**Background**

A national postal operator moves small totes by hand trolley through its delivery offices. It is tendering for a compact indoor mobile robot: a low box with a flat deck, on which staff set a tote and which then drives itself between stored places. It will take about 100 a year. Its own technicians look after the fleet.

**Goals**

- Carry 50 kg in a 400 by 300 mm tote. The load's centre lies up to 100 mm ahead of or behind the deck's middle, 50 mm beside it and 150 mm above it.
- Drive at 1 m/s or more, and stop within 0.7 m from full speed with full load.
- Run 8 hours on a charge, driving for half of that time.
- Notice a person's leg on every side, at most 200 mm above the floor.
- Let one person push a stalled robot out of the way.
- Let a technician exchange the battery or a complete drive on site with hand tools, leaving the frame assembled.

**Constraints**

- At most 700 mm long, 480 mm wide and 430 mm high, everything included. It must turn round on the spot in an 800 mm aisle.
- Empty mass at most 50 kg, for a lift by two people.
- The buildings have 8% ramps and door sills of 8 mm. The robot must cross a sill even after stopping against it, and stay put on a ramp without power.
- Dry indoor floors with dust and grit, 5 to 40 °C.
- 24 V system. The offices' chargers give 29.2 V and 12 A through a two-pole 50 A battery plug, 37 by 16 mm.
- Safety to ISO 3691-4.
- The maker is a small machine builder with machining, sheet-metal, welding and assembly shops. Regional suppliers cast, mould, form plastics, grind, harden, coat and populate boards, and trade houses supply standard parts.

## Design

**What the floor asks of the wheels**

I allow 43 kg for the robot, so 93 kg gross. On an 8% ramp, with 0.5 m/s² of acceleration and a rolling coefficient of 0.02, the pull is 93 × (0.785 + 0.5 + 0.196) = 138 N. On 150 mm wheels that is 5.2 N m each.

The aisle settles where the driven wheels go. With the axle 200 mm behind the middle, the far corner of a 600 by 424 mm body sweeps a circle of 1,036 mm. With two driven wheels at the middle it sweeps 667 mm. So the wheels stand at mid-length, with a swivel castor near each corner.

Six wheels on a rigid frame don't all touch. At the foot of the ramp the middle of the robot bridges the kink by 200 × 0.08 × 244/444 = 8.8 mm, and a fixed drive wheel would hang in the air. At the crest it must rise by as much. I give each drive 12 mm of travel down and 10 mm up, which also covers an 8 mm sill under the wheel.

The frame stands on its castors, and springs press only the drives down, so the grip doesn't depend on the load. Two springs per drive at 1.15 N/mm, squeezed from 87 to 40 mm, give 108 N. The drive's own 4.7 kg adds 46 N, which makes about 155 N per wheel. At the ramp's foot this falls to 135 N. With a grip of 0.6, two wheels then pull 162 N against the 138 N needed.

A swinging arm would be the simpler guide. But with a 110 mm arm pivoted at axle height, a pull of 69 N at the floor shifts the wheel's load by 69 × 75/110 = 47 N, up or down with the direction of travel. I use upright slides instead: two 12 mm rods per drive, 220 mm apart, with two ball bushes on each. The rods stand only 9 mm inside the wheel's centre plane, so the wheel's load hardly tilts the carrier.

**Fitting a drive beside the battery**

The battery is the heaviest single item, so it lies low in the middle. Between its tray and the drive's carrier 62 mm remain. A motor with brake and encoder is 128 mm long before any gearbox, so it can't lie in line with the axle. It stands upright on a right-angle 20:1 gearbox, 60 mm deep. Half the width is then 76 for the bay, 2 of air, 60 of gearbox and 52 out to the wheel's outer face, 190 in all. The wheel's screw reaches 206 mm, 4 mm short of the skirt's inner face.

The 24 V, 200 W motor gives 0.64 × 20 × 0.87 = 11 N m at the wheel, twice the need, and the gearbox bears 25 N m. At 3,000 rpm the robot runs 1.18 m/s. A spring-applied 0.3 N m brake on the motor gives 6 N m, or 80 N at the tyre. That needs a grip of 80/155 = 0.52, so the wheel shouldn't skid. Both brakes hold 160 N against the ramp's 73 N.

The gearbox shouldn't carry the wheel. Two 6004 bearings sit in the carrier's boss, which reaches into the dished wheel, and a lip seal keeps grit out. The carrier is milled from 6061 bar. A casting would need the same bores machined, and 200 a year don't repay a pattern. The axle is 42CrMo4 with ground seats, and the rods are hardened 100Cr6. The TPU tread is moulded onto the hub and needs a mould of its own.

**A slot through the whole body**

One laser scanner leaves the far end unseen. Two scanners of 275°, on the centre line at front and rear, look out through a slot from 168 to 198 mm above the floor. Their fields meet 4 mm off each flank. Everything that joins the upper half to the lower must stand in the 85° behind each scanner. Posts in the body's corners would shade the fields, so four posts of 19 mm square tube stand against the battery bay, at most 39° off each scanner's rear axis. At 2 m/s² the load pushes each post's top with 25 N. Over 190 mm that is 4.8 N m, about 7 MPa.

The payload goes from the deck through the top frame and posts into a tray, two castor bridges and two stringers, welded from 3 mm mild steel. A castor carries (912 − 310)/4 = 150 N on average, about 270 N with the load at its worst corner, and about 350 N when the robot brakes like that. They are rated for 490 N.

At 100 a year I want flat blanks, not dies. Skirt and wall are laser-cut strips, rolled at four corners and welded. The skirt is steel, because trolleys hit it. The wall, shelf and deck are aluminium, to save mass. Of the covers, only the rounded ABS shoulder needs a forming tool.

**Leads, assembly and opening up**

Drive power runs from the pack through a disconnect, a 32 A breaker and two contactors to the motor controller. A separate 24 V rail with five fused ways stays on through a stop. Most long leads run in two side ducts, clear of the battery. The motor leads hang in tall loops that follow the slides.

The hood carries the key, start button, lamps and a stop button at each end, because someone caught in front couldn't reach one at the rear. Leads along the right wall join the two buttons in series. A loom from hood to frame would get in the way at every opening, so a plug under the deck enters a floating socket in the last 9 mm as the hood comes down. Lifting the hood opens the stop circuit.

The frame is welded first, and the four seats for the rods' tips are reamed in one jig, so that the wheels run parallel. After coating come the nuts, skirt and castors, then the shelf with its electrics, and the top frame. Drives are built complete on the bench and go in from below, with four M5 screws each. Scanners, battery and hood follow.

For a new battery the technician takes out 14 screws, lifts the hood, undoes the plug, the data lead and two wing nuts, lays the strap aside and lifts out 7 kg. For a drive he takes the hood off too, raises the robot, and undoes the drive's four leads and four screws.

**Check against the brief**

- Size: met. 662 by 431 by 382 mm over buttons and screw heads, under 700 by 480 by 430, turning in 667 mm of the aisle's 800.
- Mass: met. 44 kg with its leads, 1 kg more than I allowed for, and 46 kg with the larger pack, of 50 allowed. That raises the ramp's pull from 138 to 143 N, still under the tyres' 162 N.
- Payload: met for size and strength, to be tested for a stop on the brakes alone. The deck is 516 by 340 mm. With the whole load on a line 65 mm outside a deck rail it sees 490 × 65/(400 × 3.42²/6) = 41 MPa, and 5052-H32 yields at 160. With the load 100 mm forward, the rear castors lift at (490 × 0.1 + 112 × 0.2)/(50 × 0.532 + 43 × 0.164) = 2.1 m/s², and a controlled stop uses 1.5 on the level. On a ramp it must use half of that, since the slope adds 0.8. With the load 50 mm to one side as well, one rear castor may lift, but the robot stands on the other three. The brakes alone reach (160 + 18)/93 = 1.9 m/s², and gearbox losses add to that, so I have to work this stop out with the gearbox's data.
- Speed: met on the level, 1.18 m/s against 1. Ramps are taken at 0.5 m/s, which the buyer has to agree to.
- Stopping: to be tested. The ramp takes 1.18²/(2 × 1.5) = 0.46 m, plus the response time, for which 0.7 m leaves (0.7 − 0.46)/1.18 = 0.2 s. Half of that deceleration on a slope means 0.93 m, so the robot takes slopes at 0.5 m/s.
- Ramps: to be tested. At the ramp's foot the tyres need a grip of 143/270 = 0.53, and I count on 0.6. The brakes hold twice the slope's pull.
- Sills: to be tested with a run-up. Stopped against 8 mm with full load and the larger pack, the two front castors need about 350 × 0.78 = 273 N, and the tyres give 186 N. This is missed: the robot must back off and take the sill at 0.5 m/s. More spring force would help, but it would take load off the castors and let them lift sooner. Even 125 mm castors would need 196 N, and with the load 100 mm forward (350 + 490 × 100/444) × 0.56 = 258 N, so I ask the buyer whether backing off will do.
- Eight hours: to be tested with a new pack, missed with an aged one. The electrics take 67 W standing and 83 W driving, and rolling adds about 31 W. Half and half, that is 720 Wh of the pack's 768. At 80% health only 614 Wh are left. The pack must grow to 40 Ah, which then leaves 819 Wh and adds about 2.3 kg. In the same bay it stands about 57 mm taller, so the strap, its rods and the leads above it have to be laid out anew.
- Seeing people: met by geometry, as the slot ends at 198 mm of the 200 allowed and the fields meet 4 mm off each flank. Conformity to ISO 3691-4 is to be tested.
- Pushing clear: to be tested with the key held in its release position, against 18 N of rolling resistance and the drag of two gearboxes. With no supply the brakes slip only at about 180 N, which is too much for many people, so this case is missed. The brakes need a hand release that works from outside and springs back; its room has to be worked out.
- 24 V system and charging: met. The socket is in the left wall, behind a 16 A breaker for the charger's 12 A and a 30 V module for its 29.2 V.
- Dust and 5 to 40 °C: to be tested. The wheel bearings are sealed, but the electrics stand in an open body. How hot they get at 40 °C, and a cover against dust, must be worked out before release.
- Exchange on site: to be tested for time and for a safe way to raise the robot. A stand comes with the first robots, and the robot rests on that, not on a jack, while anyone reaches under it. The stand isn't drawn yet, and its height is still open.

One more weak spot is mine: the open slot lets dust in and rules out wet cleaning, about which I must still ask the buyer.

The model that follows doesn't have the hand release and the larger pack yet. I won't release it without them and the buyer's yes to backing off at sills and to the lower speed on ramps.

design.py (build123d, millimetres) builds the pieces and their assembly, and ends with product, the parts list, where each made piece names the folder of its shop programs. Its other words: bodies: what moves as one, the first standing still; joins: how the copies of a body hold; joints: a tree, each at 0 in the pose drawn; stops: copies that meet at the end of a range; couples: gears, screws, belts and cables; rolls: how it runs on the floor; springs: their two ends; cables: drawn only; order: each copy with the way it comes from, and how far; show: about six seconds of the product at work; along: threaded on before the wire is fixed; carries: the load of its use; yearly: how many are made in a year; spec: the ratings, loads, sizes and flows of such a product; drives: what moves each axis; tools: tool points with their payload; unit: two parts of one bought reducer or screw. Part 1 of 3:

FILE: design.py
"""Compact indoor mobile robot: a frame on four castors, two drive wheels on sprung slides between them, and a 50 kg deck. +y is forward."""

import math

from build123d import *


# ---- Body
LENGTH, WIDTH, CORNER = 600, 424, 88
SKIRT_LOW = 30  # floor clearance
SKIRT_TOP, WALL_LOW, WALL_TOP, DECK_TOP = 168, 198, 338, 382
SKIN_T, DECK_T = 1.52, 3.42  # stock sheet
DECK_INSET, DECK_GAP = 42, 0.5
SHOULDER_R = 46
SHOULDER_T, SHOULDER_IN, SHOULDER_HOLE = 6, 72, 8  # wall, reach of its lip under the deck, holes for the studs
LIP = 28
NOTCH_W, NOTCH_SIDE, NOTCH_MID = 124, 19, 9  # the lip narrows in front of a scanner
WINDOW_W, WINDOW_H, WINDOW_R, WINDOW_Z = 39, 27, 2, 136.5
SCREW_Z, SIDE_PITCH, END_PITCH = 242, 135, 115
LENS_L, LENS_FLAT, LENS_H, LENS_Z = 122, 63, 15, 277
STOP_Z, SWITCH_Z, KEY_Y, BUTTON_Y = 309, 301, -48, -103
SOCKET_Y, SOCKET_Z, SOCKET_W, SOCKET_H = -119, 264, 43, 20
STOP_HOLE, BUTTON_HOLE, KEY_HOLE = 22.3, 22.2, 19.2

# ---- Sheet and standard holes
THIN_T, THIN_R = 1.9, 2.5  # brackets and shelf: thickness, inside bend radius
FRAME_T, FRAME_R = 3.04, 3.5
PLATE_T = 4.76
CLEAR = {3: 3.4, 4: 4.5, 5: 5.5, 6: 6.6, 8: 9}
LOOSE = {4: 5.8, 5: 6.5, 6: 7.5, 8: 10}  # holes that take up a weldment's scatter
PITCH = {3: 0.5, 4: 0.7, 5: 0.8, 6: 1, 8: 1.25}
CLINCH = {3: (4.2, 6.3, 1.5), 4: (5.4, 7.9, 2), 5: (6.4, 8.7, 2), 6: (8.7, 11, 4)}  # hole, body, height
HEXAGON = {3: (5.5, 2.4, 4), 4: (7, 3.2, 5), 5: (8, 4.7, 6.2), 6: (10, 5.2, 7)}  # across flats, nut height, locknut height
HEADS = {"ISO4762": {3: (5.5, 3, 2.5), 4: (7, 4, 3), 5: (8.5, 5, 4), 6: (10, 6, 5), 8: (13, 8, 6)},  # diameter, height, key
         "ISO7380": {3: (5.7, 1.65, 2), 4: (7.6, 2.2, 2.5), 5: (9.5, 2.75, 3), 6: (10.5, 3.3, 4), 8: (14, 4.4, 5)},
         "ISO7045": {5: (9.5, 3.7, 4.6)}}
WALL_HEAD = HEADS["ISO7045"][5][1]

# ---- Hood fittings
HANGER_W, HANGER_LOW, HANGER_KNEE, HANGER_IN = 30, 308, 329, 76
HANGER_X, HANGER_Y, STUD_INSET = 65, 140, 62
HANGER_TOP = DECK_TOP - SHOULDER_T - THIN_T / 2 - HANGER_KNEE
END_HANGER_LOW, END_HANGER_HOLE = 291, 23
LAMP_L, LAMP_H, LAMP_STUDS = 166, 24, 150
LENS_BACK, LENS_RISE, LENS_PLAY, LENS_HOLE = 5, 1.2, 0.3, 6.5
LED_POCKET = (132, 17, 3, 4)  # length, height, depth, corner radius
BOARD_T, BOARD_HOLE = 1.6, 3.2
HOOD_PLAY, WALL_HOLE = 0.4, 7  # a side, or 2.5 in the wall's girth: the screws spring the wall onto the shelf's flanges; holes for those screws
GUIDE_W, GUIDE_L, GUIDE_ANGLE, GUIDE_X, GUIDE_Y = 30, 10, 30, 80, 170  # tabs on the flanges lean inward and lead the wall on
INDEX_X, INDEX_Z, INDEX_NOTCH = 35, 238, (9, 17)  # a pin in the front wall finds a notch: the hood seats one way round only
CLIP_Z, CLIP_X, CLIP_Y = 316, -105, (-190, -10, 90, 190)  # clips hold the hood's leads to its end walls and its left side
CLIP_BASE, CLIP_ROOM, CLIP_WALL = (20, 26), (8, 17, 6), 1.5
LINK_Z, LINK_Y = 324, (-190, -50, 70, 190)  # clips for the leads between the stop buttons, on the right side and above the disconnect's cup

# ---- Castors
CASTOR_X, CASTOR_Y = 135, 222
CASTOR_D, CASTOR_W, CASTOR_H, CASTOR_TRAIL = 75, 25, 100, 22
CASTOR_PLATE, CASTOR_HOLES, CASTOR_T, CASTOR_HUB, CASTOR_RACE = 60, 48, 2.5, 28, 40

# ---- Frame
BAY_X, BAY_Y, TRAY_LOW, TRAY_TOP = 76, 133, 37, 92
TRAY_SLOT, TRAY_SLOT_PITCH, TRAY_SLOTS = (90, 30), 60, 4
BRIDGE_IN, BRIDGE_Y, BRIDGE_LOW = LIP + 2, 258, 45  # the skirt's lip passes the frame
BRIDGE_X = WIDTH / 2 - BRIDGE_IN
LEDGE_X, LEDGE_Y, LEDGE_Z = 140, 158.5, 37  # a ledge at each lower corner of a bulkhead takes a guide foot
BRIDGE_GAP = (60, 163, 6)  # the scanner drops out between the castor seats: half width, start, corner radius
TAB_L, TAB_H, TAB_PLAY = 16, 2.5, 0.2  # tabs and slots hold the pieces for welding
TRAY_TAB_Z, STRINGER_TAB = 68, 222
SEAT_TOP = CASTOR_H + FRAME_T
STRINGER_X, STRINGER_END, STRINGER_TOE, STRINGER_HEEL = 143, 252, 8, 140  # it spans from one castor seat to the other
STRINGER_ARCH = (130, 121)  # over the drive: half length, height
TUBE, TUBE_T, TUBE_R, INSERT_T = 19.05, 2, 3, 3
# The posts stand beside the battery. Whatever crosses the slot lies in the 85 degrees behind each scanner that it doesn't scan:
# a post 39 degrees off the axis at most, a motor 33. The two fields meet 4 off each flank, and nothing shades them
POST_X, POST_Y, POST_LOW = BAY_X + TUBE / 2, 110, 47
ANGLE, ANGLE_T = 25.4, 3
SHELF_Z, FLANGE_TOP = 222, 252
SHELF_TOP = SHELF_Z + THIN_T
SIDE_RAIL_X, SIDE_RAIL_Y = 168, 140  # its heel and its ends
OUTRIGGER_L, OUTRIGGER_Z = SIDE_RAIL_X - ANGLE_T - BAY_X - TUBE, SHELF_Z - ANGLE_T - TUBE / 2
CROSS_Y, CROSS_END = 210, 130  # the top frame: a deck rail on each pair of posts, and a cross tube at each end
RAIL_Z = DECK_TOP - DECK_T - TUBE / 2
POST_TOP = RAIL_Z - TUBE / 2 - INSERT_T
RAIL_ACCESS = 15  # lets an M8 head down onto the deck rail's lower wall
VENT = 3  # lets the hot air out of a tube that is welded shut
SKIRT_FOOT_X, SKIRT_SCREW_X, SKIRT_BRACKET_Y = 166.5, 174.5, 190
SKIRT_BRACKET_W, SKIRT_BRACKET_H, SKIRT_SCREWS = 40, 45, 22
ANTENNA_X, ANTENNA_Z, ANTENNA_TAB = -183, 346, 16  # behind the plastic shoulder, on opposite corners
ANTENNA_D, ANTENNA_H, ANTENNA_STEM = 10, 22, 11
GUARD_X, GUARD_L, GUARD_R = 148, 144, 10  # the lip reaches over the wheels and keeps fingers off them

# ---- Drive: heights run outward along the axle from the carrier's inner face
WHEEL_D, WHEEL_W, TRACK, TREAD_T, TREAD_EDGE, TREAD_CROWN = 150, 40, 340, 7.5, 3, 0.3
AXLE_Z = WHEEL_D / 2
CARRIER_X, CARRIER_W, CARRIER_T, CARRIER_PAD = 138, 38, 10, 64
SPIGOT_D, SPIGOT_L, FLANGE_PCD = 50, 3, 70  # 60 mm servo flange, on motor and gearbox
BEARING_D, BEARING_OD, BEARING_W, BOSS_D = 20, 42, 12, 54  # 6004
COLLAR_D, COLLAR_W = 26, 3
BEARINGS_END = SPIGOT_L + 2 * BEARING_W + COLLAR_W
SEAL_D, SEAL_OD, SEAL_W, SLEEVE_BORE = 25, 37, 7, 20.1
RIM_FROM = TRACK / 2 - WHEEL_W / 2 - CARRIER_X
RIM_D, RIM_T = WHEEL_D - 2 * TREAD_T, 6
HUB_FROM, HUB_TO, HUB_D = 41, 60, 40
STUB_D, STUB_L, STUB_TO, AXLE_END = 17, 48, 2, 59.5
AXLE_TAP, AXLE_DRILL, AXLE_CORE = 18, 24, 6.8  # M8 in the wheel's end
WASHER_D, WASHER_T = 23, 4  # DIN 6340
AXLE_TIGHT, AXLE_PLAY = 0.01, 0.02
WHEEL_KEY = (6, 16, 50, 3.5, 2.8)  # DIN 6885: width, length, place, depth in the shaft, depth in the hub
STUB_KEY = (5, 25, -28, 3, 2.3)
LEAD_IN = 0.5
GEAR_W, GEAR_H, GEAR_NECK, GEAR_RATIO = 60, 70, 66, 20
MOTOR_X = CARRIER_X - GEAR_W / 2
MOTOR_W, MOTOR_L, MOTOR_FLANGE, MOTOR_SHAFT, TAIL_SHAFT = 60, 76, 7, 14, 8
MOTOR_Z = AXLE_Z + GEAR_NECK
MOTOR_PLUG_Y, MOTOR_PLUG_Z, MOTOR_PLUG = -37, 72, (18, 13, 20)
BRAKE_D, BRAKE_L, BRAKE_PCD = 56, 29, 48
BRAKE_DISC, BRAKE_PLATE, BRAKE_HUB, BRAKE_SLEEVE = 5, 3, 14, 5.5
BRAKE_Z = MOTOR_Z + MOTOR_L
ENCODER_D, ENCODER_H, ENCODER_PCD, ENCODER_EAR = 38, 18, 46, 2
ENCODER_HUB, ENCODER_FLAT, SET_SCREW_Z = 14, 3, 9  # the hub's D-bore sits on a flat of the motor's shaft
ENCODER_Z = BRAKE_Z + BRAKE_L + PLATE_T

# ---- Suspension
# The frame stands on its four castors. Each drive slides on two upright rods, where two springs and its own weight press it down with 155 N,
# whatever the deck carries. In a dip or beside a castor on a sill this falls to 127 N at the least; on a bump it rises to 178 N
SLIDE_X, SLIDE_Y, SLIDE_D, SLIDE_PLAY = 161, POST_Y, 12, 0.05  # the play is at the rod's tip, in its seat
SLIDE_LOW, SLIDE_L = LEDGE_Z, SKIRT_TOP - LEDGE_Z
SLIDE_TAP, SLIDE_DRILL, SLIDE_TIP = 16, 21, 1  # M6 in the rod's foot; the lead-in at its tip
DROOP, BUMP = 12, 10
GUIDE_SEAT_W, GUIDE_SEAT_Z = 24, SKIRT_TOP - PLATE_T
FOOT_SCREWS, FOOT_SCREW_Y, FOOT_EDGE, FOOT_R = 20, 150.5, 8, 4
CIRCLIP_D, CIRCLIP_W, CIRCLIP_T = 11.5, 1.1, 1  # DIN 471: groove, and ring
SPRING_D, SPRING_WIRE, SPRING_COILS, SPRING_FREE, SPRING_L = 24, 1.8, 8.5, 87, 40  # 1.15 N/mm, 54 N as fitted
SPRING_PLATE_D, SPRING_PLATE_HOLE, SPRING_PLATE_PLAY = 25, 12.6, 0.3
SPRING_TOP = GUIDE_SEAT_Z - CIRCLIP_T - SKIN_T
SPRING_LOW = SPRING_TOP - SPRING_L
RECESS_Z = SPRING_LOW - SKIN_T  # the lower spring plate lies in a recess and shuts the bushes in
BUMP_STOP_D, DROOP_STOP_D, DROOP_STOP_T = 18, 20, 2
BUSH_D, BUSH_L, BUSH_PLAY = 21, 30, 0.04  # LM12UU
SPACER_L, SPACER_PLAY = 6, 0.1
HOUSING_W, HOUSING_LOW, HOUSING_TOP, HOUSING_LIP, HOUSING_HOLE = 30, SLIDE_LOW + DROOP_STOP_T + DROOP, 121, 2, 14
BUSH_Z = HOUSING_LOW + HOUSING_LIP
CARRIER_R, CARRIER_RAMP, CARRIER_REBATE, WHEEL_ROOM = 9, 60, 8.5, 90  # the rebate lets the housings rise beside the stringer

# ---- Battery and scanners
BATTERY = (140, 260, 170)
BATTERY_Z = TRAY_LOW + FRAME_T
BATTERY_POST, BATTERY_DATA = (45, 105, 12), (-56, 60)
HANDLE_WELL, HANDLE_BAR = (96, 110, 38), (20, 12)
PAD_W, PAD_L, PAD_T, PAD_R, PAD_Y, PAD_Z = 40, 60, 2, 3, 90, 68  # 1 clear of the battery's sides; the strap's two are squeezed by a quarter
STRAP_W, STRAP_H, STRAP_END, ROD_Y, ROD_L, ROD_TOP = 50, 14, 164, 152, 140, 230
STRAP_Z = BATTERY_Z + BATTERY[2] + 0.75 * PAD_T
PLUG_W, PLUG_L, PLUG_H, PLUG_NOSE, PLUG_POLES, PLUG_HOLES, PLUG_HOLE_AT = 36.6, 48, 16, 15, 16, 19, 27  # 50 A two-pole housing
PLUG_STUD = 25
SCANNER_Y, SCANNER_Z, SCANNER_W, SCANNER_BODY, SCANNER_H = 236, 115, 102, 48, 80
DISPLAY_Z, SCANNER_FIELD, SCANNER_PIPS = 28, (9, 15.5), (14.5, 33)
SCANNER_BACK, SCANNER_SCREWS, SCANNER_PORT = 51, (198, 128, 152), (32, 174, 125)
M12_D, M12_L, M12_THREAD = 14.5, 45, 8  # straight plugs to IEC 61076-2-101, upright in the scanner's blind sector
CHEEK_W, CHEEK_TOP, CHEEK_END, CHEEK_FEET = 36, 161, 82, (72, 20)

# ---- Shelf and what stands on it
SHELF_SCREW, POST_GAP, OPENING_R = (155, 45), 21, 5
RAIL_HOLES = SIDE_RAIL_X - SHELF_SCREW[0]  # from the side rail's heel
SHELF_OPENINGS = ((152, 270), (60, 340))  # battery and strap lift out
MOTOR_OPENING, MOTOR_OPENING_Y = (288, 90), -7  # the motors rise and sink in it with their plugs and leads
TRIM_L, TRIM_W, TRIM_T = 58, 6, 1.2
GROMMET_AT, GROMMET_D, GROMMET_BORE = (64, 150), 20, 15  # passes an M12 plug
EAR_T, EAR_OUT = 3, 6
COMPUTER_AT, COMPUTER = (-95, 222), (130, 100, 45)
DRIVER_AT, DRIVER = (95, 222), (120, 90, 32)
RESISTOR_AT, RESISTOR = (2, 224), (28, 70, 16)
ROUTER_AT, ROUTER = (132, 118), (68, 82, 25)
FUSES_AT, FUSES = (120, -124), (46, 62, 30)
# The hood's plug hangs under the deck and meets its socket as the hood comes down, so no lead runs from hood to frame
DOCK_AT, DOCK_W, DOCK_SPAN, DOCK_FEET, DOCK_END = (-118, -113), 30, 70, 96, 54  # the two like brackets
CONNECTOR, CONNECTOR_EARS, CONNECTOR_BACK, CONNECTOR_PLAY = (18, 38), 48, 14, 0.5
MATED, MATED_SOCKET, MATED_PLUG, MATED_DEEP = 21, 14, 6, 9  # from bracket to bracket, what each half takes of it, and how far they engage
DOCK_H = (DECK_TOP - DECK_T - SHELF_TOP - MATED) / 2
HOOD_PORTS = {"stop": (-4, -14), "release feed": (4, -14), "release": (4, -5), "converter": (4, 5), "rear lamp": (-4, -5),
              "panel": (-4, 5), "front lamp": (-4, 14), "bond": (4, 14)}
DISCONNECT_Y, DISCONNECT_Z, DISCONNECT_IN, DISCONNECT_BODY, DISCONNECT_SCREWS = -100, 288, 40, (64, 64, 28), 52  # reached through the right wall
CUP_D, CUP_BORE, CUP_DEEP, CUP_GAP = 54, 50, 25, 2  # its knob lies sunk in a cup that ends just behind the wall
DISCONNECT_STUDS = {"pack": (20, 8), "charge": (-2, 8), "main": (-22, 20)}  # a link joins both poles on the pack's side
STAND_W, STAND_END, STAND_SCREWS = 76, 203, (192, 64)
DUCT_X, DUCT_Y, DUCT_L, DUCT_W, DUCT_SCREWS = 187, 45, 200, 25, 160
DIN_Y, DIN_L, DIN_W, DIN_H, DIN_SCREWS = -214, 336, 35, 7.5, 120  # EN 60715 top-hat rail
DIN = {  # from right to left: width, length, height of the terminals, height, terminals across
    "minus": (28, 66, 42, 49, (-9, 0, 9)),
    "charge": (18, 84, 44, 68, (0,)),
    "diode": (22, 70, 45, 57, (-6.5, 6.5)),
    "main": (18, 84, 44, 68, (0,)),
    "first": (45, 70, 45, 57, (-15, -5, 5, 15)),
    "second": (45, 70, 45, 57, (-15, -5, 5, 15)),
    "precharge": (14, 70, 45, 57, (0,)),
    "control": (18, 84, 44, 68, (-4, 4)),
    "converter": (32, 90, 40, 55, (-8, 0, 8)),
    "release": (22, 84, 44, 62, (-7, 0, 7)),
    "safety": (52, 96, 60, 85, (-21, -14, -7, 0, 7, 14, 21))}
DIN_WIDTHS = [size[0] for size in DIN.values()]
DIN_X = {name: sum(DIN_WIDTHS) / 2 - sum(DIN_WIDTHS[:k]) - DIN_WIDTHS[k] / 2 for k, name in enumerate(DIN)}
END_CLAMP = (8, 45, 32)
DRIVER_PORTS = {"plus": (50, -35), "minus": (34, -35), "motor 1": (-30, -35), "motor 2": (8, -35), "enable": (-48, 32),
                "can": (-30, 32), "encoder 1": (-12, 0), "resistor": (-48, 0), "encoder 2": (26, 0), "logic": (26, 32)}
COMPUTER_PORTS = {"power": -40, "can": -10, "network": 20, "battery": 48}
ROUTER_ROW, ROUTER_PORTS = -15, {"rear scanner": -32, "safety": -16, "power": 0, "computer": 16, "front scanner": 32}
ROUTER_AERIALS = (25, (-30, 15))
FUSE_WAYS = {"safety": (-18, 3), "board": (-9, 1), "computer": (0, 2), "router": (9, 1), "logic": (18, 1)}  # ways 1 to 5: place on the block, fuse in A
BOARD_AT, BOARD, BOARD_SCREWS, STANDOFF_H = (-134, 100), (90, 70), (82, 62), 10
BOARD_PORTS = {"power": (-26, -28), "panel": (-6, -28), "rear lamp": (12, -28), "safety": (27, -28),
               "front lamp": (-26, 28), "computer": (-8, 28), "driver": (10, 28)}
HAT_X, HAT_L, HAT_W, HAT_FEET, HAT_END = -187, 32, 44, 70, 42  # the charging socket's bracket
HAT_TOP, SOCKET_X = SOCKET_Z - PLUG_H / 2, -WIDTH / 2 + 4

UP = (Align.CENTER, Align.CENTER, Align.MIN)
DOWN = (Align.CENTER, Align.CENTER, Align.MAX)
SIDES = (-1, 1)  # copy 1 is on the left or at the rear, copy 2 on the right or at the front


# ---- Sketches and patterns
def plan(inset=0):
    """The body's outline from above, set in by inset."""
    with BuildSketch() as outline:
        RectangleRounded(WIDTH - 2 * inset, LENGTH - 2 * inset, CORNER - inset)
    return outline.sketch


def bent(points, thickness, radius):
    """The section of a bent sheet whose middle runs through the points."""
    with BuildSketch() as cut:
        with BuildLine():
            FilletPolyline(*points, radius=radius + thickness / 2)
        trace(line_width=thickness)
    return cut.sketch


def turned(*points):
    """Half the section of a round piece, from (diameter, height) points."""
    with BuildSketch(Plane.XZ) as half:
        Polygon(*[(d / 2, z) for d, z in points], align=None)
    return half.sketch


def square_tube():
    with BuildSketch() as tube:
        RectangleRounded(TUBE, TUBE, TUBE_R)
        RectangleRounded(TUBE - 2 * TUBE_T, TUBE - 2 * TUBE_T, TUBE_R - TUBE_T, mode=Mode.SUBTRACT)
    return tube.sketch


def lens_outline(play=0):
    with BuildSketch() as outline:
        Polygon((LENS_L / 2, 0), (LENS_FLAT / 2, LENS_H / 2), (-LENS_FLAT / 2, LENS_H / 2),
                (-LENS_L / 2, 0), (-LENS_FLAT / 2, -LENS_H / 2), (LENS_FLAT / 2, -LENS_H / 2), align=None)
        if play:
            offset(amount=-play, kind=Kind.INTERSECTION)
    return outline.sketch


def four(x, y, about=(0, 0)):
    return [(about[0] + sx * x, about[1] + sy * y) for sy in SIDES for sx in SIDES]


def ring(diameter, count, start=0):
    turns = [math.radians(start + 360 * k / count) for k in range(count)]
    return [(diameter / 2 * math.cos(a), diameter / 2 * math.sin(a)) for a in turns]


def side_face(side, y, z, inset=0):
    """A place on a long side: z points out of the body, y up."""
    return Plane((side * (WIDTH / 2 - inset), y, z), (0, side, 0), (side, 0, 0)).location


def end_face(end, x, z, inset=0):
    return Plane((x, end * (LENGTH / 2 - inset), z), (-end, 0, 0), (0, end, 0)).location


def wall_screws(inset=0):
    return ([side_face(s, k * SIDE_PITCH, SCREW_Z, inset) for s in SIDES for k in (-1.5, -0.5, 0.5, 1.5)]
            + [end_face(e, k * END_PITCH, SCREW_Z, inset) for e in SIDES for k in (-1, 0, 1)])


def front(points):
    return [p for p in points if p[1] > 0]


def ears(case, about=(0, 0)):
    """Screw holes of a bought case: four beside a large one, two at the ends of a small one."""
    if case[0] > case[1]:
        return four(case[0] / 2 + EAR_OUT, case[1] / 2 - 15, about)
    return [(about[0], about[1] + e * (case[1] / 2 + EAR_OUT)) for e in SIDES]


CASTORS = four(CASTOR_X, CASTOR_Y)
CASTOR_SCREWS = [p for c in CASTORS for p in four(CASTOR_HOLES / 2, CASTOR_HOLES / 2, c)]
SKIRT_HOLES = [(x, y + e * SKIRT_SCREWS / 2) for x, y in four(SKIRT_SCREW_X, SKIRT_BRACKET_Y) for e in SIDES]
CHEEK_HOLES = [(x, y + e * CHEEK_FEET[1] / 2) for x, y in four(CHEEK_FEET[0], SCANNER_SCREWS[0]) for e in SIDES]
SLIDES = [(s * SLIDE_X, e * SLIDE_Y) for s in SIDES for e in SIDES]  # the left drive's two, then the right one's
FOOT_HOLES = [(x + s * FOOT_SCREWS / 2, math.copysign(FOOT_SCREW_Y, y)) for x, y in SLIDES for s in SIDES]
SEAT_NUTS = SKIRT_HOLES + CHEEK_HOLES
RODS = [(0, e * ROD_Y) for e in SIDES]
DECK_STUDS = four(WIDTH / 2 - STUD_INSET, HANGER_Y) + four(HANGER_X, LENGTH / 2 - STUD_INSET)
STAND_HOLES = [(STAND_SCREWS[0], DISCONNECT_Y + e * STAND_SCREWS[1] / 2) for e in SIDES]
DOCK_HOLES = [(DOCK_AT[0], DOCK_AT[1] + e * DOCK_FEET / 2) for e in SIDES]
CONNECTOR_HOLES = [(0, e * CONNECTOR_EARS / 2) for e in SIDES]
SHELF_FIXINGS = (  # holes, and what lies under the screws' heads: cases, ducts, rail, brackets
    (ears(COMPUTER, COMPUTER_AT) + ears(DRIVER, DRIVER_AT) + ears(RESISTOR, RESISTOR_AT) + ears(ROUTER, ROUTER_AT) + ears(FUSES, FUSES_AT), EAR_T),
    (four(DUCT_X, DUCT_SCREWS / 2, (0, DUCT_Y)), 1.5), ([(k * DIN_SCREWS, DIN_Y) for k in (-1, 0, 1)], 1),
    ([(HAT_X, SOCKET_Y + e * HAT_FEET / 2) for e in SIDES] + DOCK_HOLES, THIN_T), (STAND_HOLES, FRAME_T))
SHELF_NUTS = [p for places, _ in SHELF_FIXINGS for p in places]
FLANGE_IN = SKIN_T + HOOD_PLAY
BOARD_POSTS = four(BOARD_SCREWS[1] / 2, BOARD_SCREWS[0] / 2, BOARD_AT)
STRAP_STUDS = [(s * PLUG_HOLES / 2, PLUG_NOSE / 2 - PLUG_HOLE_AT) for s in SIDES]
HAT_STUDS = [(SOCKET_X + PLUG_HOLE_AT - HAT_X, e * PLUG_HOLES / 2) for e in SIDES]


# ---- Hood and skirt
def make_deck():
    with BuildPart() as deck:
        extrude(plan(DECK_INSET), amount=-DECK_T)
    return deck.part


def dome(inset):
    """The shoulder's rolled form, with its crest at z = 0, set in by inset."""
    with BuildPart() as form:
        extrude(Pos(Z=-inset) * plan(inset), amount=-2 * SHOULDER_R)
        fillet(form.edges().group_by(Axis.Z)[-1], SHOULDER_R - inset)
        split(bisect_by=Plane.XY.offset(WALL_TOP - DECK_TOP))
    return form.part


def make_shoulder():
    with BuildPart() as shoulder:
        add(dome(0))
        add(dome(SHOULDER_T), mode=Mode.SUBTRACT)
        extrude(plan(DECK_INSET - DECK_GAP), amount=-DECK_T, mode=Mode.SUBTRACT)  # rebate for the deck
        extrude(plan(SHOULDER_IN), amount=-SHOULDER_R, mode=Mode.SUBTRACT)
        with Locations(*DECK_STUDS):
            Hole(SHOULDER_HOLE / 2)
    return shoulder.part


def make_wall():
    with BuildPart() as wall:
        extrude(plan() - plan(SKIN_T), amount=WALL_TOP - WALL_LOW)
        down = Pos(Z=-WALL_LOW)
        holes = [(place, WALL_HOLE) for place in wall_screws()]
        holes += [(side_face(1, DISCONNECT_Y, DISCONNECT_Z), CUP_BORE)]
        holes += [(end_face(e, 0, STOP_Z), STOP_HOLE) for e in SIDES]
        holes += [(side_face(-1, BUTTON_Y, SWITCH_Z), BUTTON_HOLE), (side_face(-1, KEY_Y, SWITCH_Z), KEY_HOLE)]
        for place, diameter in holes:
            with Locations(down * place):
                Hole(diameter / 2, 2 * SKIN_T)
        with BuildSketch(Plane(down * side_face(-1, SOCKET_Y, SOCKET_Z))):
            Rectangle(SOCKET_W, SOCKET_H)
        extrude(amount=-SKIN_T, mode=Mode.SUBTRACT)
        for end in SIDES:
            extrude(down * end_face(end, 0, LENS_Z) * lens_outline(), amount=SKIN_T, both=True, mode=Mode.SUBTRACT)
    return wall.part


def hanger_section(low):
    """Its origin is on the wall's outer face at the knee, with y inward."""
    leg = SKIN_T + THIN_T / 2
    return Plane.YZ * bent([(leg, low - HANGER_KNEE), (leg, 0), (leg + HANGER_TOP, HANGER_TOP), (HANGER_IN, HANGER_TOP)], THIN_T, THIN_R)


def make_hanger():
    """Ties the wall's side to a deck stud."""
    with BuildPart() as hanger:
        extrude(hanger_section(HANGER_LOW), amount=HANGER_W / 2, both=True)
        with Locations((0, STUD_INSET, HANGER_TOP)):
            Hole(LOOSE[5] / 2, THIN_T)
    return hanger.part


def make_end_hanger():
    """Ties the wall's end to two deck studs, and backs it where a fist hits a stop button."""
    with BuildPart() as hanger:
        extrude(hanger_section(END_HANGER_LOW), amount=HANGER_X + HANGER_W / 2, both=True)
        with Locations(*[(s * HANGER_X, STUD_INSET, HANGER_TOP) for s in SIDES]):
            Hole(LOOSE[5] / 2, THIN_T)
        with Locations(Location((0, SKIN_T, STOP_Z - HANGER_KNEE), (90, 0, 0))):
            Hole(END_HANGER_HOLE / 2, THIN_T)
    return hanger.part


def make_lens():
    length, height, depth, radius = LED_POCKET
    with BuildPart() as lens:
        with BuildSketch():
            RectangleRounded(LAMP_L, LAMP_H, radius)
            with GridLocations(LAMP_STUDS, 0, 2, 1):
                Circle(LENS_HOLE / 2, mode=Mode.SUBTRACT)
        extrude(amount=-LENS_BACK)
        extrude(lens_outline(LENS_PLAY), amount=LENS_RISE, dir=(0, 0, 1))
        with BuildSketch(Plane.XY.offset(-LENS_BACK)):
            RectangleRounded(length, height, radius)
        extrude(amount=depth, mode=Mode.SUBTRACT)
    return lens.part


def make_lamp_board():
    with BuildPart() as board:
        with BuildSketch():
            Rectangle(LAMP_L, LAMP_H)
            with GridLocations(LAMP_STUDS, 0, 2, 1):
                Circle(CLEAR[4] / 2, mode=Mode.SUBTRACT)
        extrude(amount=BOARD_T)
    return board.part


def make_skirt():
    with BuildPart() as skirt:
        extrude(plan() - plan(SKIN_T), amount=SKIRT_TOP - SKIN_T - SKIRT_LOW)
        with BuildSketch(Plane.XZ):
            with Locations((0, WINDOW_Z - SKIRT_LOW)):
                RectangleRounded(WINDOW_W, WINDOW_H, WINDOW_R)
        extrude(amount=LENGTH, both=True, mode=Mode.SUBTRACT)
    return skirt.part


def make_skirt_lip():
    half, side, mid = NOTCH_W / 2, LENGTH / 2 - NOTCH_SIDE, LENGTH / 2 - NOTCH_MID
    with BuildPart() as lip:
        extrude(plan() - plan(LIP), amount=-SKIN_T, dir=(0, 0, 1))
        with BuildSketch():
            with BuildLine():
                ThreePointArc((half, side), (0, mid), (-half, side))
                Line((-half, side), (-half, -side))
                ThreePointArc((-half, -side), (0, -mid), (half, -side))
                Line((half, -side), (half, side))
            make_face()
        extrude(amount=SKIN_T, both=True, mode=Mode.SUBTRACT)
        with BuildSketch():  # wheel guards
            with GridLocations(GUARD_X + WIDTH / 2, 0, 2, 1):
                RectangleRounded(WIDTH / 2 - GUARD_X, GUARD_L, GUARD_R)
        extrude(amount=-SKIN_T)
    return lip.part


def make_skirt_bracket():
    """Its foot lies under a castor seat; z = 0 is the foot's underside."""
    leg = WIDTH / 2 - SKIN_T - FRAME_T / 2 - SKIRT_SCREW_X
    with BuildPart() as bracket:
        extrude(Plane.XZ * bent([(SKIRT_FOOT_X - SKIRT_SCREW_X, FRAME_T / 2), (leg, FRAME_T / 2), (leg, SKIRT_BRACKET_H)], FRAME_T, FRAME_R), amount=SKIRT_BRACKET_W / 2, both=True)
        with GridLocations(0, SKIRT_SCREWS, 1, 2):
            Hole(LOOSE[5] / 2)
    return bracket.part


# ---- Frame
def make_battery_tray():
    x, low, top = BAY_X - FRAME_T / 2, FRAME_T / 2, TRAY_TOP - TRAY_LOW
    with BuildPart() as tray:
        extrude(Plane.XZ * bent([(-x, top), (-x, low), (x, low), (x, top)], FRAME_T, FRAME_R), amount=BAY_Y, both=True)
        with BuildSketch():  # air and drain slots
            with GridLocations(0, TRAY_SLOT_PITCH, 1, TRAY_SLOTS):
                SlotOverall(*TRAY_SLOT)
        extrude(amount=FRAME_T, mode=Mode.SUBTRACT)
        with Locations(*[(s * x, 0, TRAY_TAB_Z - TRAY_LOW) for s in SIDES]):
            Box(FRAME_T, 2 * (BAY_Y + TAB_H), TAB_L)
    return tray.part


def make_castor_bridge():
    """A bulkhead that closes the battery bay, bent over into a seat for two castors, the scanner, a tie rod and the skirt. z = 0 is the seat's underside."""
    y, ledge = BAY_Y + FRAME_T / 2, LEDGE_Z + FRAME_T / 2 - CASTOR_H
    with BuildPart() as sheet:
        extrude(Plane.YZ * bent([(LEDGE_Y, ledge), (y, ledge), (y, FRAME_T / 2), (BRIDGE_Y, FRAME_T / 2)], FRAME_T, FRAME_R), amount=BRIDGE_X, both=True)
        extrude(plan(BRIDGE_IN), amount=CASTOR_H, both=True, mode=Mode.INTERSECT)
        with BuildSketch(Plane.XZ):
            with Locations((0, -CASTOR_H)):
                Rectangle(2 * LEDGE_X, 2 * BRIDGE_LOW)
            with Locations(*[(s * (BAY_X - FRAME_T / 2), TRAY_TAB_Z - CASTOR_H) for s in SIDES]):
                Rectangle(FRAME_T + TAB_PLAY, TAB_L + TAB_PLAY)
        extrude(amount=LEDGE_Y, both=True, mode=Mode.SUBTRACT)
        with BuildSketch():
            with Locations((0, BRIDGE_Y)):
                RectangleRounded(2 * BRIDGE_GAP[0], 2 * (BRIDGE_Y - BRIDGE_GAP[1]), BRIDGE_GAP[2])
            with Locations(*front(four(STRINGER_X, STRINGER_TAB))):
                Rectangle(FRAME_T + TAB_PLAY, TAB_L + TAB_PLAY)
        extrude(amount=FRAME_T, mode=Mode.SUBTRACT)
        for holes, z, thread in ((RODS + CASTOR_SCREWS, 0, 6), (SEAT_NUTS, 0, 5), (FOOT_HOLES, ledge, 5)):
            with Locations(*[(*place, z) for place in front(holes)]):
                Hole(CLINCH[thread][0] / 2, 2 * FRAME_T)
    return sheet.part


def make_stringer():
    """Joins the castor seats over a drive and carries its guide seats. x runs along the body, and y = 0 stands on the castor seats."""
    top, arch = GUIDE_SEAT_Z - SEAT_TOP, STRINGER_ARCH[1] - SEAT_TOP
    with BuildPart() as stringer:
        with BuildSketch():
            Polygon((0, arch), (STRINGER_ARCH[0], arch), (STRINGER_HEEL, 0), (STRINGER_END, 0), (STRINGER_END, STRINGER_TOE), (STRINGER_HEEL, top), (0, top), align=None)
            with Locations((STRINGER_TAB, 0)):
                Rectangle(TAB_L, 2 * TAB_H)
            mirror(about=Plane.YZ)
        extrude(amount=FRAME_T)
    return stringer.part


def make_guide_seat():
    """Lies on a stringer, butts on a post and takes a guide rod's tip. Its origin is under the rod's hole, and the post is at -x."""
    with BuildPart() as seat:
        with BuildSketch():
            Circle(GUIDE_SEAT_W / 2)
            Rectangle(SLIDE_X - BAY_X - TUBE, GUIDE_SEAT_W, align=(Align.MAX, Align.CENTER))
        extrude(amount=PLATE_T)
        with Locations(Rot(180, 0, 0)):
            CounterSinkHole(SLIDE_D / 2, SLIDE_D / 2 + LEAD_IN, PLATE_T, 90)
    return seat.part


def make_post():
    with BuildPart() as post:
        extrude(square_tube(), amount=POST_TOP - POST_LOW)
    return post.part


def make_outrigger():
    """Reaches from a post to a side rail, above the slot."""
    with BuildPart() as tube:
        extrude(Plane.YZ * square_tube(), amount=OUTRIGGER_L / 2, both=True)
        Cylinder(VENT / 2, TUBE, align=DOWN, mode=Mode.SUBTRACT)
    return tube.part


def make_side_rail():
    """Carries the shelf. The angle's heel lies on the y axis."""
    with BuildPart() as rail:
        with BuildSketch(Plane.XZ):
            Polygon((0, 0), (ANGLE, 0), (ANGLE, ANGLE_T), (ANGLE_T, ANGLE_T), (ANGLE_T, ANGLE), (0, ANGLE), align=None)
        extrude(amount=SIDE_RAIL_Y, both=True)
        with Locations(*[(RAIL_HOLES, e * SHELF_SCREW[1]) for e in SIDES]):
            Hole(CLINCH[5][0] / 2)
    return rail.part


def make_cross_tube():
    with BuildPart() as tube:
        extrude(Plane.YZ * square_tube(), amount=CROSS_END, both=True)
    return tube.part


def make_deck_rail():
    with BuildPart() as tube:
        extrude(Plane.XZ * square_tube(), amount=CROSS_Y - TUBE / 2, both=True)
        with GridLocations(0, 2 * POST_Y, 1, 2):
            Hole(LOOSE[8] / 2)
            Cylinder(RAIL_ACCESS / 2, TUBE, align=UP, mode=Mode.SUBTRACT)
    return tube.part


def make_antenna_tab():
    """Reaches from a cross tube's end to under the shoulder. Its origin is the antenna's axis, on its upper face."""
    leg, top = -CROSS_END - FRAME_T / 2 - ANTENNA_X, RAIL_Z + TUBE / 4 - ANTENNA_Z
    with BuildPart() as tab:
        extrude(Plane.XZ * bent([(0, -FRAME_T / 2), (leg, -FRAME_T / 2), (leg, top)], FRAME_T, FRAME_R), amount=ANTENNA_TAB / 2, both=True)
        Cylinder(ANTENNA_TAB / 2, FRAME_T, align=DOWN)
        Hole(CLEAR[6] / 2)
    return tab.part


def make_shelf():
    """Carries the electrics. The hood drops over its four flanges and is screwed to them."""
    inset, top, low = FLANGE_IN + THIN_T / 2, FLANGE_TOP - SHELF_Z, THIN_T / 2
    lean, knee = math.radians(GUIDE_ANGLE), top + 2
    with BuildPart() as shelf:
        extrude(plan(FLANGE_IN + THIN_T + THIN_R), amount=THIN_T)
        for plane, across, along, guide in ((Plane.XZ, WIDTH, LENGTH, GUIDE_Y), (Plane.YZ, LENGTH, WIDTH, GUIDE_X)):
            edge = across / 2 - inset
            extrude(plane * bent([(-edge, top), (-edge, low), (edge, low), (edge, top)], THIN_T, THIN_R), amount=along / 2 - CORNER, both=True)
            for s, middle in four(1, guide):
                tab = [(s * edge, top), (s * edge, knee), (s * (edge - GUIDE_L * math.sin(lean)), knee + GUIDE_L * math.cos(lean))]
                extrude(plane.offset(middle) * bent(tab, THIN_T, THIN_R), amount=GUIDE_W / 2, both=True)
        with BuildSketch():
            for opening in SHELF_OPENINGS:
                RectangleRounded(*opening, OPENING_R)
            with Locations((0, MOTOR_OPENING_Y)):
                RectangleRounded(*MOTOR_OPENING, OPENING_R)
            with GridLocations(0, 2 * POST_Y, 1, 2):
                RectangleRounded(2 * POST_X + POST_GAP, POST_GAP, TUBE_R)
            for places, diameter in ((SHELF_NUTS, CLINCH[4][0]), (BOARD_POSTS, CLINCH[3][0]), (four(*GROMMET_AT), GROMMET_D), (four(*SHELF_SCREW), LOOSE[5])):
                with Locations(*places):
                    Circle(diameter / 2)
        extrude(amount=THIN_T, mode=Mode.SUBTRACT)
        with Locations(*[Pos(Z=-SHELF_Z) * place for place in wall_screws(FLANGE_IN)]):
            Hole(CLINCH[5][0] / 2, 2 * THIN_T)
        with BuildSketch(Plane(end_face(1, INDEX_X, INDEX_Z - SHELF_Z, FLANGE_IN))):
            foot, mouth = INDEX_NOTCH
            Circle(foot / 2)
            Polygon((foot / 2, 0), (mouth / 2, FLANGE_TOP - INDEX_Z), (-mouth / 2, FLANGE_TOP - INDEX_Z), (-foot / 2, 0), align=None)
        extrude(amount=-THIN_T, mode=Mode.SUBTRACT)
    return shelf.part


def hat(half, height, foot):
    """Section of a strap that stands on two feet: half its inside width, inside height, and where the feet end."""
    leg, low, top = half + THIN_T / 2, THIN_T / 2, height + THIN_T / 2
    return bent([(-foot, low), (-leg, low), (-leg, top), (leg, top), (leg, low), (foot, low)], THIN_T, THIN_R)


def make_battery_strap():
    """A channel that two wing nuts draw down onto the tie rods' stop nuts."""
    x, low = (STRAP_W - THIN_T) / 2, THIN_T / 2
    with BuildPart() as strap:
        extrude(Plane.XZ * bent([(-x, STRAP_H), (-x, low), (x, low), (x, STRAP_H)], THIN_T, THIN_R), amount=STRAP_END, both=True)
        with Locations(*RODS):
            Hole(LOOSE[6] / 2)
        with Locations(*STRAP_STUDS):
            Hole(1.5)
    return strap.part


def make_battery_pad():
    with BuildPart() as pad:
        with BuildSketch():
            RectangleRounded(PAD_W, PAD_L, PAD_R)
        extrude(amount=PAD_T)
    return pad.part


def make_socket_bracket():
    with BuildPart() as bracket:
        extrude(Plane.YZ * hat(HAT_W / 2 - THIN_T, HAT_TOP - THIN_T - SHELF_TOP, HAT_END), amount=HAT_L / 2, both=True)
        with GridLocations(0, HAT_FEET, 1, 2):
            Hole(CLEAR[4] / 2)
        with Locations(*HAT_STUDS):
            Hole(1.5)
    return bracket.part


def make_connector_bracket():
    """One stands on the shelf with the hood's socket, and one hangs under the deck with its plug."""
    with BuildPart() as bracket:
        extrude(Plane.YZ * hat(DOCK_SPAN / 2, DOCK_H - THIN_T, DOCK_END), amount=DOCK_W / 2, both=True)
        with BuildSketch():
            Rectangle(*[size + 2 * CONNECTOR_PLAY for size in CONNECTOR])
            with Locations(*CONNECTOR_HOLES):
                Circle(CLINCH[3][0] / 2)
            with GridLocations(0, DOCK_FEET, 1, 2):
                Circle(LOOSE[4] / 2)
        extrude(amount=DOCK_H, mode=Mode.SUBTRACT)
    return bracket.part


def make_disconnect_stand():
    """An angle on the shelf. Its origin is on the switch's axis, at the face that the switch lies on; z points out of the body, y up."""
    foot, middle = SHELF_TOP + FRAME_T / 2 - DISCONNECT_Z, FRAME_T / 2
    out = DISCONNECT_IN - WIDTH / 2
    with BuildPart() as stand:
        extrude(Plane.YZ * bent([(STAND_W / 2, middle), (foot, middle), (foot, STAND_END + out)], FRAME_T, FRAME_R), amount=STAND_W / 2, both=True)
        Hole(CUP_D / 2 + 0.5)
        with GridLocations(DISCONNECT_SCREWS, DISCONNECT_SCREWS, 2, 2):
            Hole(CLEAR[4] / 2)
        with Locations(*[Location((y - DISCONNECT_Y, foot, x + out), (90, 0, 0)) for x, y in STAND_HOLES]):
            Hole(CLEAR[4] / 2, FRAME_T)
    return stand.part


def make_scanner_bracket():
    """An angle on each side of a scanner. Its foot lies under a castor seat; z = 0 is the foot's underside."""
    x, base = SCANNER_W / 2 + FRAME_T / 2, CASTOR_H - FRAME_T
    _, low, high = SCANNER_SCREWS
    with BuildPart() as bracket:
        extrude(Plane.XZ * bent([(x, CHEEK_TOP - base), (x, FRAME_T / 2), (CHEEK_END, FRAME_T / 2)], FRAME_T, FRAME_R), amount=CHEEK_W / 2, both=True)
        with BuildSketch(Plane.YZ):
            with Locations((0, low - base)):
                Circle(CLEAR[5] / 2)
            with Locations((0, high - base)):
                SlotCenterToCenter(2, CLEAR[5])  # levels the scan plane
        extrude(amount=SCANNER_W, mode=Mode.SUBTRACT)
        with Locations(*[(CHEEK_FEET[0], e * CHEEK_FEET[1] / 2) for e in SIDES]):
            Hole(LOOSE[5] / 2)
    return bracket.part


# ---- Drive and suspension
BUSH_AXES = [(e * SLIDE_Y, SLIDE_X - CARRIER_X) for e in SIDES]  # x and z in the carrier


def carrier_outline():
    pad, inner, outer = CARRIER_PAD / 2, SLIDE_Y - HOUSING_W / 2, SLIDE_Y + HOUSING_W / 2
    low, top = HOUSING_LOW - AXLE_Z, HOUSING_TOP - AXLE_Z
    half = [(pad, -pad), (CARRIER_RAMP, low), (outer, low), (outer, top), (inner, top), (inner, pad)]
    with BuildSketch() as outline:
        Polygon(*half, *[(-x, y) for x, y in reversed(half)], align=None)
        fillet([v for v in outline.vertices() if abs(v.X) < SLIDE_Y and v.Y < top - 1], CARRIER_R)
    return outline.sketch


def make_carrier():
    """Holds a wheel's bearings and gearbox between two housings for ball bushes. The axle's axis is z, and y is up."""
    c, recess = LEAD_IN, SPRING_PLATE_D + SPRING_PLATE_PLAY
    bush_bore = turned((0, HOUSING_LOW), (HOUSING_HOLE, HOUSING_LOW), (HOUSING_HOLE, BUSH_Z), (BUSH_D, BUSH_Z), (BUSH_D, RECESS_Z - c), (BUSH_D + 2 * c, RECESS_Z),
                       (recess, RECESS_Z), (recess, HOUSING_TOP), (0, HOUSING_TOP))
    with BuildPart() as carrier:
        extrude(carrier_outline(), amount=CARRIER_W, dir=(0, 0, 1))
        with Locations((0, 0, CARRIER_T)):
            Cylinder(WHEEL_ROOM, CARRIER_W, align=UP, mode=Mode.SUBTRACT)
        Cylinder(BOSS_D / 2, CARRIER_W, align=UP)
        with Locations((0, CARRIER_PAD / 2)):
            Box(2 * SLIDE_Y + HOUSING_W, CARRIER_PAD, CARRIER_REBATE, align=(Align.CENTER, Align.MIN, Align.MIN), mode=Mode.SUBTRACT)
        revolve(turned((0, 0), (SPIGOT_D + 2 * c, 0), (SPIGOT_D, c), (SPIGOT_D, SPIGOT_L), (BEARING_OD + 2 * c, SPIGOT_L), (BEARING_OD, SPIGOT_L + c), (BEARING_OD, BEARINGS_END),
                       (SEAL_OD, BEARINGS_END), (SEAL_OD, CARRIER_W - c), (SEAL_OD + 2 * c, CARRIER_W), (0, CARRIER_W)), Axis.Z, mode=Mode.SUBTRACT)
        with PolarLocations(FLANGE_PCD / 2, 4, 45):
            Hole(CLEAR[5] / 2)
        for x, z in BUSH_AXES:
            upright = Location((x, -AXLE_Z, z), (-90, 0, 0))
            revolve(upright * bush_bore, Axis(upright), mode=Mode.SUBTRACT)
    return carrier.part

def make_guide_rod():
    """Stands on a guide foot, with its tip in a guide seat."""
    tip, groove, core = SLIDE_D - SLIDE_PLAY, SLIDE_L - PLATE_T, 6 - PITCH[6]
    with BuildPart() as rod:
        revolve(turned((0, 0), (SLIDE_D - 2 * LEAD_IN, 0), (SLIDE_D, LEAD_IN), (SLIDE_D, groove - CIRCLIP_W), (CIRCLIP_D, groove - CIRCLIP_W), (CIRCLIP_D, groove),
                       (tip, groove), (tip, SLIDE_L - SLIDE_TIP), (tip - 2 * SLIDE_TIP, SLIDE_L), (0, SLIDE_L)), Axis.Z)
        revolve(turned((0, 0), (6, 0), (6, SLIDE_TAP), (core, SLIDE_TAP), (core, SLIDE_DRILL - 0.3 * core), (0, SLIDE_DRILL)), Axis.Z, mode=Mode.SUBTRACT)
    return rod.part


def make_guide_foot():
    """Holds a guide rod under a bulkhead's ledge, which lies at +y. z = 0 is its upper face."""
    heel, toe, reach = GUIDE_SEAT_W / 2, FOOT_SCREWS / 2 + FOOT_EDGE, FOOT_SCREW_Y - SLIDE_Y
    with BuildPart() as foot:
        with BuildSketch() as outline:
            Polygon((-heel, -heel), (heel, -heel), (toe, reach + FOOT_EDGE), (-toe, reach + FOOT_EDGE), align=None)
            fillet(outline.vertices(), FOOT_R)
        extrude(amount=-FRAME_T)
        Hole(CLEAR[6] / 2)
        with Locations(*[(s * FOOT_SCREWS / 2, reach) for s in SIDES]):
            Hole(LOOSE[5] / 2)
    return foot.part


def sleeve(diameter, bore, length):
    with BuildPart() as tube:
        Cylinder(diameter / 2, length, align=UP)
        Hole(bore / 2)
    return tube.part


def make_spring():
    return sleeve(SPRING_D, SPRING_D - 2 * SPRING_WIRE, SPRING_L)  # the room that its coils take


def make_spring_plate():
    return sleeve(SPRING_PLATE_D, SPRING_PLATE_HOLE, SKIN_T)


def make_bush_spacer():
    return sleeve(BUSH_D - SPACER_PLAY, HOUSING_HOLE, SPACER_L)


def make_axle():
    seat, hub, stub, c = BEARING_D + AXLE_TIGHT, BEARING_D - AXLE_PLAY, STUB_D - AXLE_PLAY, LEAD_IN
    collar = SPIGOT_L + BEARING_W
    with BuildPart() as axle:
        revolve(turned((0, -STUB_L), (stub - 2 * c, -STUB_L), (stub, c - STUB_L), (stub, STUB_TO), (seat - 2 * c, STUB_TO), (seat, STUB_TO + c), (seat, collar), (COLLAR_D, collar),
                       (COLLAR_D, collar + COLLAR_W), (seat, collar + COLLAR_W), (seat, BEARINGS_END), (hub, BEARINGS_END), (hub, AXLE_END - c), (hub - 2 * c, AXLE_END), (0, AXLE_END)), Axis.Z)
        for (width, length, z, depth, _), diameter in ((WHEEL_KEY, BEARING_D), (STUB_KEY, STUB_D)):
            with BuildSketch(Plane.YZ.offset(diameter / 2 - depth)):
                with Locations((0, z)):
                    SlotOverall(length, width, rotation=90)
            extrude(amount=width, mode=Mode.SUBTRACT)
        with Locations((0, 0, AXLE_END)):
            Hole(4, AXLE_TAP)
        revolve(Pos(Z=AXLE_END) * turned((0, 0), (AXLE_CORE, 0), (AXLE_CORE, 0.3 * AXLE_CORE - AXLE_DRILL), (0, -AXLE_DRILL)), Axis.Z, mode=Mode.SUBTRACT)
    return axle.part


def make_seal_sleeve():
    length, c = HUB_FROM - BEARINGS_END, LEAD_IN
    with BuildPart() as sleeve:
        revolve(turned((SLEEVE_BORE, 0), (SEAL_D - 2 * c, 0), (SEAL_D, 3 * c), (SEAL_D, length), (SLEEVE_BORE, length)), Axis.Z)
    return sleeve.part


def make_wheel_hub():
    rim_to, c = RIM_FROM + WHEEL_W, LEAD_IN
    width, _, _, _, depth = WHEEL_KEY
    with BuildPart() as hub:
        revolve(turned((RIM_D - 2 * RIM_T, RIM_FROM), (RIM_D, RIM_FROM), (RIM_D, rim_to), (HUB_D, rim_to), (HUB_D, HUB_TO - c), (HUB_D - 2 * c, HUB_TO),
                       (BEARING_D, HUB_TO), (BEARING_D, HUB_FROM + c), (BEARING_D + 2 * c, HUB_FROM), (RIM_D - 2 * RIM_T, HUB_FROM)), Axis.Z)
        Box(BEARING_D / 2 + depth, width, HUB_TO, align=(Align.MIN, Align.CENTER, Align.MIN), mode=Mode.SUBTRACT)
    return hub.part


def make_tread():
    """Crowned a little, so that it leaves its mould and pivots easily."""
    side = [(WHEEL_D - 2 * TREAD_CROWN, WHEEL_W / 2 - TREAD_EDGE), (WHEEL_D - 2 * TREAD_EDGE, WHEEL_W / 2), (RIM_D, WHEEL_W / 2)]
    with BuildPart() as tread:
        revolve(turned(*[(d, -z) for d, z in reversed(side)], (WHEEL_D, 0), *side), Axis.Z)
    return tread.part


def make_encoder_plate():
    with BuildPart() as plate:
        with BuildSketch():
            Circle(BRAKE_D / 2)
            Circle(TAIL_SHAFT, mode=Mode.SUBTRACT)
            for places, diameter in ((ring(BRAKE_PCD, 3, 90), CLEAR[3]), (ring(ENCODER_PCD, 2), 3)):
                with Locations(*places):
                    Circle(diameter / 2, mode=Mode.SUBTRACT)
        extrude(amount=PLATE_T)
    return plate.part


def make_interface_board():
    with BuildPart() as board:
        with BuildSketch():
            Rectangle(*BOARD)
            with GridLocations(*BOARD_SCREWS, 2, 2):
                Circle(BOARD_HOLE / 2, mode=Mode.SUBTRACT)
        extrude(amount=BOARD_T)
    return board.part


# ---- Bought drive units
GEAR_INPUT = Plane((0, 0, -GEAR_W / 2), (1, 0, 0), (0, 1, 0))  # z runs up the motor's axis
SET_SCREW = Location((0, -ENCODER_HUB / 2, SET_SCREW_Z), (90, 0, 0))


def make_gearbox_housing():
    with BuildPart() as housing:
        with BuildSketch():
            RectangleRounded(GEAR_H, GEAR_H, 9)
        extrude(amount=-GEAR_W)
        with BuildSketch(GEAR_INPUT.offset(GEAR_H / 2)):
            RectangleRounded(MOTOR_W, MOTOR_W, 4)
        extrude(amount=GEAR_NECK - GEAR_H / 2)
        Cylinder(SPIGOT_D / 2 - 0.01, SPIGOT_L - 0.1, align=UP)  # also holds the inner bearing's outer ring
        revolve(turned((0, 4), (37, 4), (37, -1), (30.2, -1), (30.2, -12), (56, -12), (56, -20), (63, -20), (63, -52), (30.2, -52), (30.2, -GEAR_W), (0, -GEAR_W)), Axis.Z, mode=Mode.SUBTRACT)
        with Locations(GEAR_INPUT.offset(GEAR_NECK).location):
            for diameter, depth in ((SPIGOT_D, 4), (26.2, 32), (12.2, 45)):
                Cylinder(diameter / 2, depth, align=DOWN, mode=Mode.SUBTRACT)
            with PolarLocations(FLANGE_PCD / 2, 4, 45):
                Cylinder(2, 12, align=DOWN, mode=Mode.SUBTRACT)
        with PolarLocations(FLANGE_PCD / 2, 4, 45):
            Cylinder(2.5, 13, align=DOWN, mode=Mode.SUBTRACT)
    return housing.part


def make_gearbox_output():
    """The hollow output shaft with its crown wheel."""
    width, _, _, _, depth = STUB_KEY
    with BuildPart() as output:
        revolve(turned((STUB_D, 0), (30, 0), (30, -12.1), (35, -12.1), (35, -36.5), (60, -36.5), (60, -46), (35, -50), (35, -51.9), (30, -51.9), (30, -GEAR_W), (STUB_D, -GEAR_W)), Axis.Z)
        Box(STUB_D / 2 + depth, width, GEAR_W, align=(Align.MIN, Align.CENTER, Align.MAX), mode=Mode.SUBTRACT)
    return output.part


def make_gearbox_pinion():
    """The input pinion with its keyed hub; z = 0 is the motor's flange."""
    with BuildPart() as pinion:
        revolve(turned((0, -47), (9, -47), (12, -38), (12, -31.9), (26, -31.9), (26, -3.1), (MOTOR_SHAFT, -3.1), (MOTOR_SHAFT, -29), (0, -29)), Axis.Z)
        with Locations((0, 0, -29)):
            Box(MOTOR_SHAFT / 2 + 2.3, 5, 29, align=(Align.MIN, Align.CENTER, Align.MIN), mode=Mode.SUBTRACT)
    return pinion.part


def plug_nose(size, play=0):
    """What a plug has under z = 0; a cut corner keys it."""
    with BuildPart() as nose:
        Box(size[0] - 4 + 2 * play, size[1] - 4 + 2 * play, 8 + play, align=DOWN)
        chamfer(nose.edges().filter_by(Axis.Z).sort_by(Axis((0, 0, 0), (1, 1, 0)))[-1], 2)
    return nose.part


def make_latched_plug(size):
    with BuildPart() as plug:
        Box(*size, align=UP)
        fillet(plug.edges().filter_by(Axis.Z), 2)
        add(plug_nose(size))
    return plug.part


def make_motor_case():
    with BuildPart() as case:
        with BuildSketch():
            RectangleRounded(MOTOR_W, MOTOR_W, 4)
        extrude(amount=MOTOR_L)
        with BuildSketch(Plane.XY.offset(MOTOR_FLANGE)):  # the corners give way to the screws
            with GridLocations(MOTOR_W, MOTOR_W, 2, 2):
                RectangleRounded(20, 20, 4)
        extrude(amount=MOTOR_L, mode=Mode.SUBTRACT)
        Cylinder(SPIGOT_D / 2 - 0.01, SPIGOT_L, align=DOWN)
        with Locations((0, MOTOR_PLUG_Y, MOTOR_PLUG_Z)):
            Box(MOTOR_PLUG[0], MOTOR_PLUG[1] + 2, 18, align=DOWN)  # socket for phases and Hall sensors
            add(plug_nose(MOTOR_PLUG, 0.1), mode=Mode.SUBTRACT)
        revolve(turned((0, -SPIGOT_L), (MOTOR_SHAFT + 0.2, -SPIGOT_L), (MOTOR_SHAFT + 0.2, 13), (31, 13), (31, 61), (TAIL_SHAFT + 0.2, 61), (TAIL_SHAFT + 0.2, MOTOR_L), (0, MOTOR_L)), Axis.Z, mode=Mode.SUBTRACT)
        with PolarLocations(FLANGE_PCD / 2, 4, 45):
            Hole(CLEAR[4] / 2)
        with Locations(*[(x, y, MOTOR_L) for x, y in ring(BRAKE_PCD, 3, 90)]):
            Hole(1.5, 9)
    return case.part


def make_motor_rotor():
    top = ENCODER_Z - MOTOR_Z + 13
    with BuildPart() as rotor:
        revolve(turned((0, -28), (MOTOR_SHAFT - 1, -28), (MOTOR_SHAFT, -27.5), (MOTOR_SHAFT, 14), (30, 14), (30, 60), (TAIL_SHAFT, 60), (TAIL_SHAFT, top - 0.5), (TAIL_SHAFT - 1, top), (0, top)), Axis.Z)
        with Locations((0, TAIL_SHAFT / 2, MOTOR_L + 5)):
            Box(2, 1.6, 8)  # the brake's key
        with Locations((MOTOR_SHAFT / 2, 0, -16)):
            Box(4, 5, 20)  # the gearbox's key
        with Locations((0, -ENCODER_FLAT, ENCODER_Z - MOTOR_Z)):
            Box(TAIL_SHAFT, TAIL_SHAFT, top, align=(Align.CENTER, Align.MAX, Align.MIN), mode=Mode.SUBTRACT)  # the encoder's flat
    return rotor.part


def make_brake_body():
    low = BRAKE_DISC + BRAKE_PLATE + 0.15
    with BuildPart() as body:
        with Locations((0, 0, low)):
            Cylinder(BRAKE_D / 2, BRAKE_L - low, align=UP)
        with PolarLocations(BRAKE_PCD / 2, 3, 90):
            Cylinder(BRAKE_SLEEVE / 2, low, align=UP)
            Hole(1.6)
        Hole(BRAKE_HUB / 2 + 0.5)
    return body.part


def make_brake_armature():
    with BuildPart() as plate:
        with Locations((0, 0, BRAKE_DISC + 0.1)):
            Cylinder(BRAKE_D / 2 - 0.5, BRAKE_PLATE, align=UP)
        Hole(BRAKE_HUB / 2 + 0.5)
        with PolarLocations(BRAKE_PCD / 2, 3, 90):
            Hole(BRAKE_SLEEVE / 2 + 0.1)
    return plate.part


def make_brake_disc():
    with BuildPart() as disc:
        Cylinder((BRAKE_PCD - BRAKE_SLEEVE) / 2 - 1, BRAKE_DISC, align=UP)
        Cylinder(BRAKE_HUB / 2, 10, align=UP)
        Hole(TAIL_SHAFT / 2)
        Box(2, TAIL_SHAFT / 2 + 1, 10, align=(Align.CENTER, Align.MIN, Align.MIN), mode=Mode.SUBTRACT)
    return disc.part


def make_encoder_body():
    with BuildPart() as body:
        with BuildSketch():
            SlotCenterToCenter(ENCODER_PCD, 8)
            with PolarLocations(ENCODER_PCD / 2, 2):
                Circle(1.6, mode=Mode.SUBTRACT)
        extrude(amount=ENCODER_EAR)
        Cylinder(ENCODER_D / 2, ENCODER_H, align=UP)
        revolve(turned((0, 0), (12.2, 0), (12.2, 3), (32, 3), (32, 15), (0, 15)), Axis.Z, mode=Mode.SUBTRACT)
        with Locations(SET_SCREW):
            Cylinder(2, ENCODER_D, align=UP, mode=Mode.SUBTRACT)  # way in for the key
    return body.part


def make_encoder_disc():
    with BuildPart() as disc:
        revolve(turned((0, 1), (12, 1), (12, 4), (30, 4), (30, 5), (ENCODER_HUB, 5), (ENCODER_HUB, 13), (0, 13)), Axis.Z)
        with BuildSketch():
            Circle(TAIL_SHAFT / 2)
            split(bisect_by=Plane.XZ.offset(ENCODER_FLAT), keep=Keep.BOTTOM)
        extrude(amount=ENCODER_H, mode=Mode.SUBTRACT)
        with Locations(SET_SCREW):
            Hole(1.5, ENCODER_HUB / 2)
    return disc.part
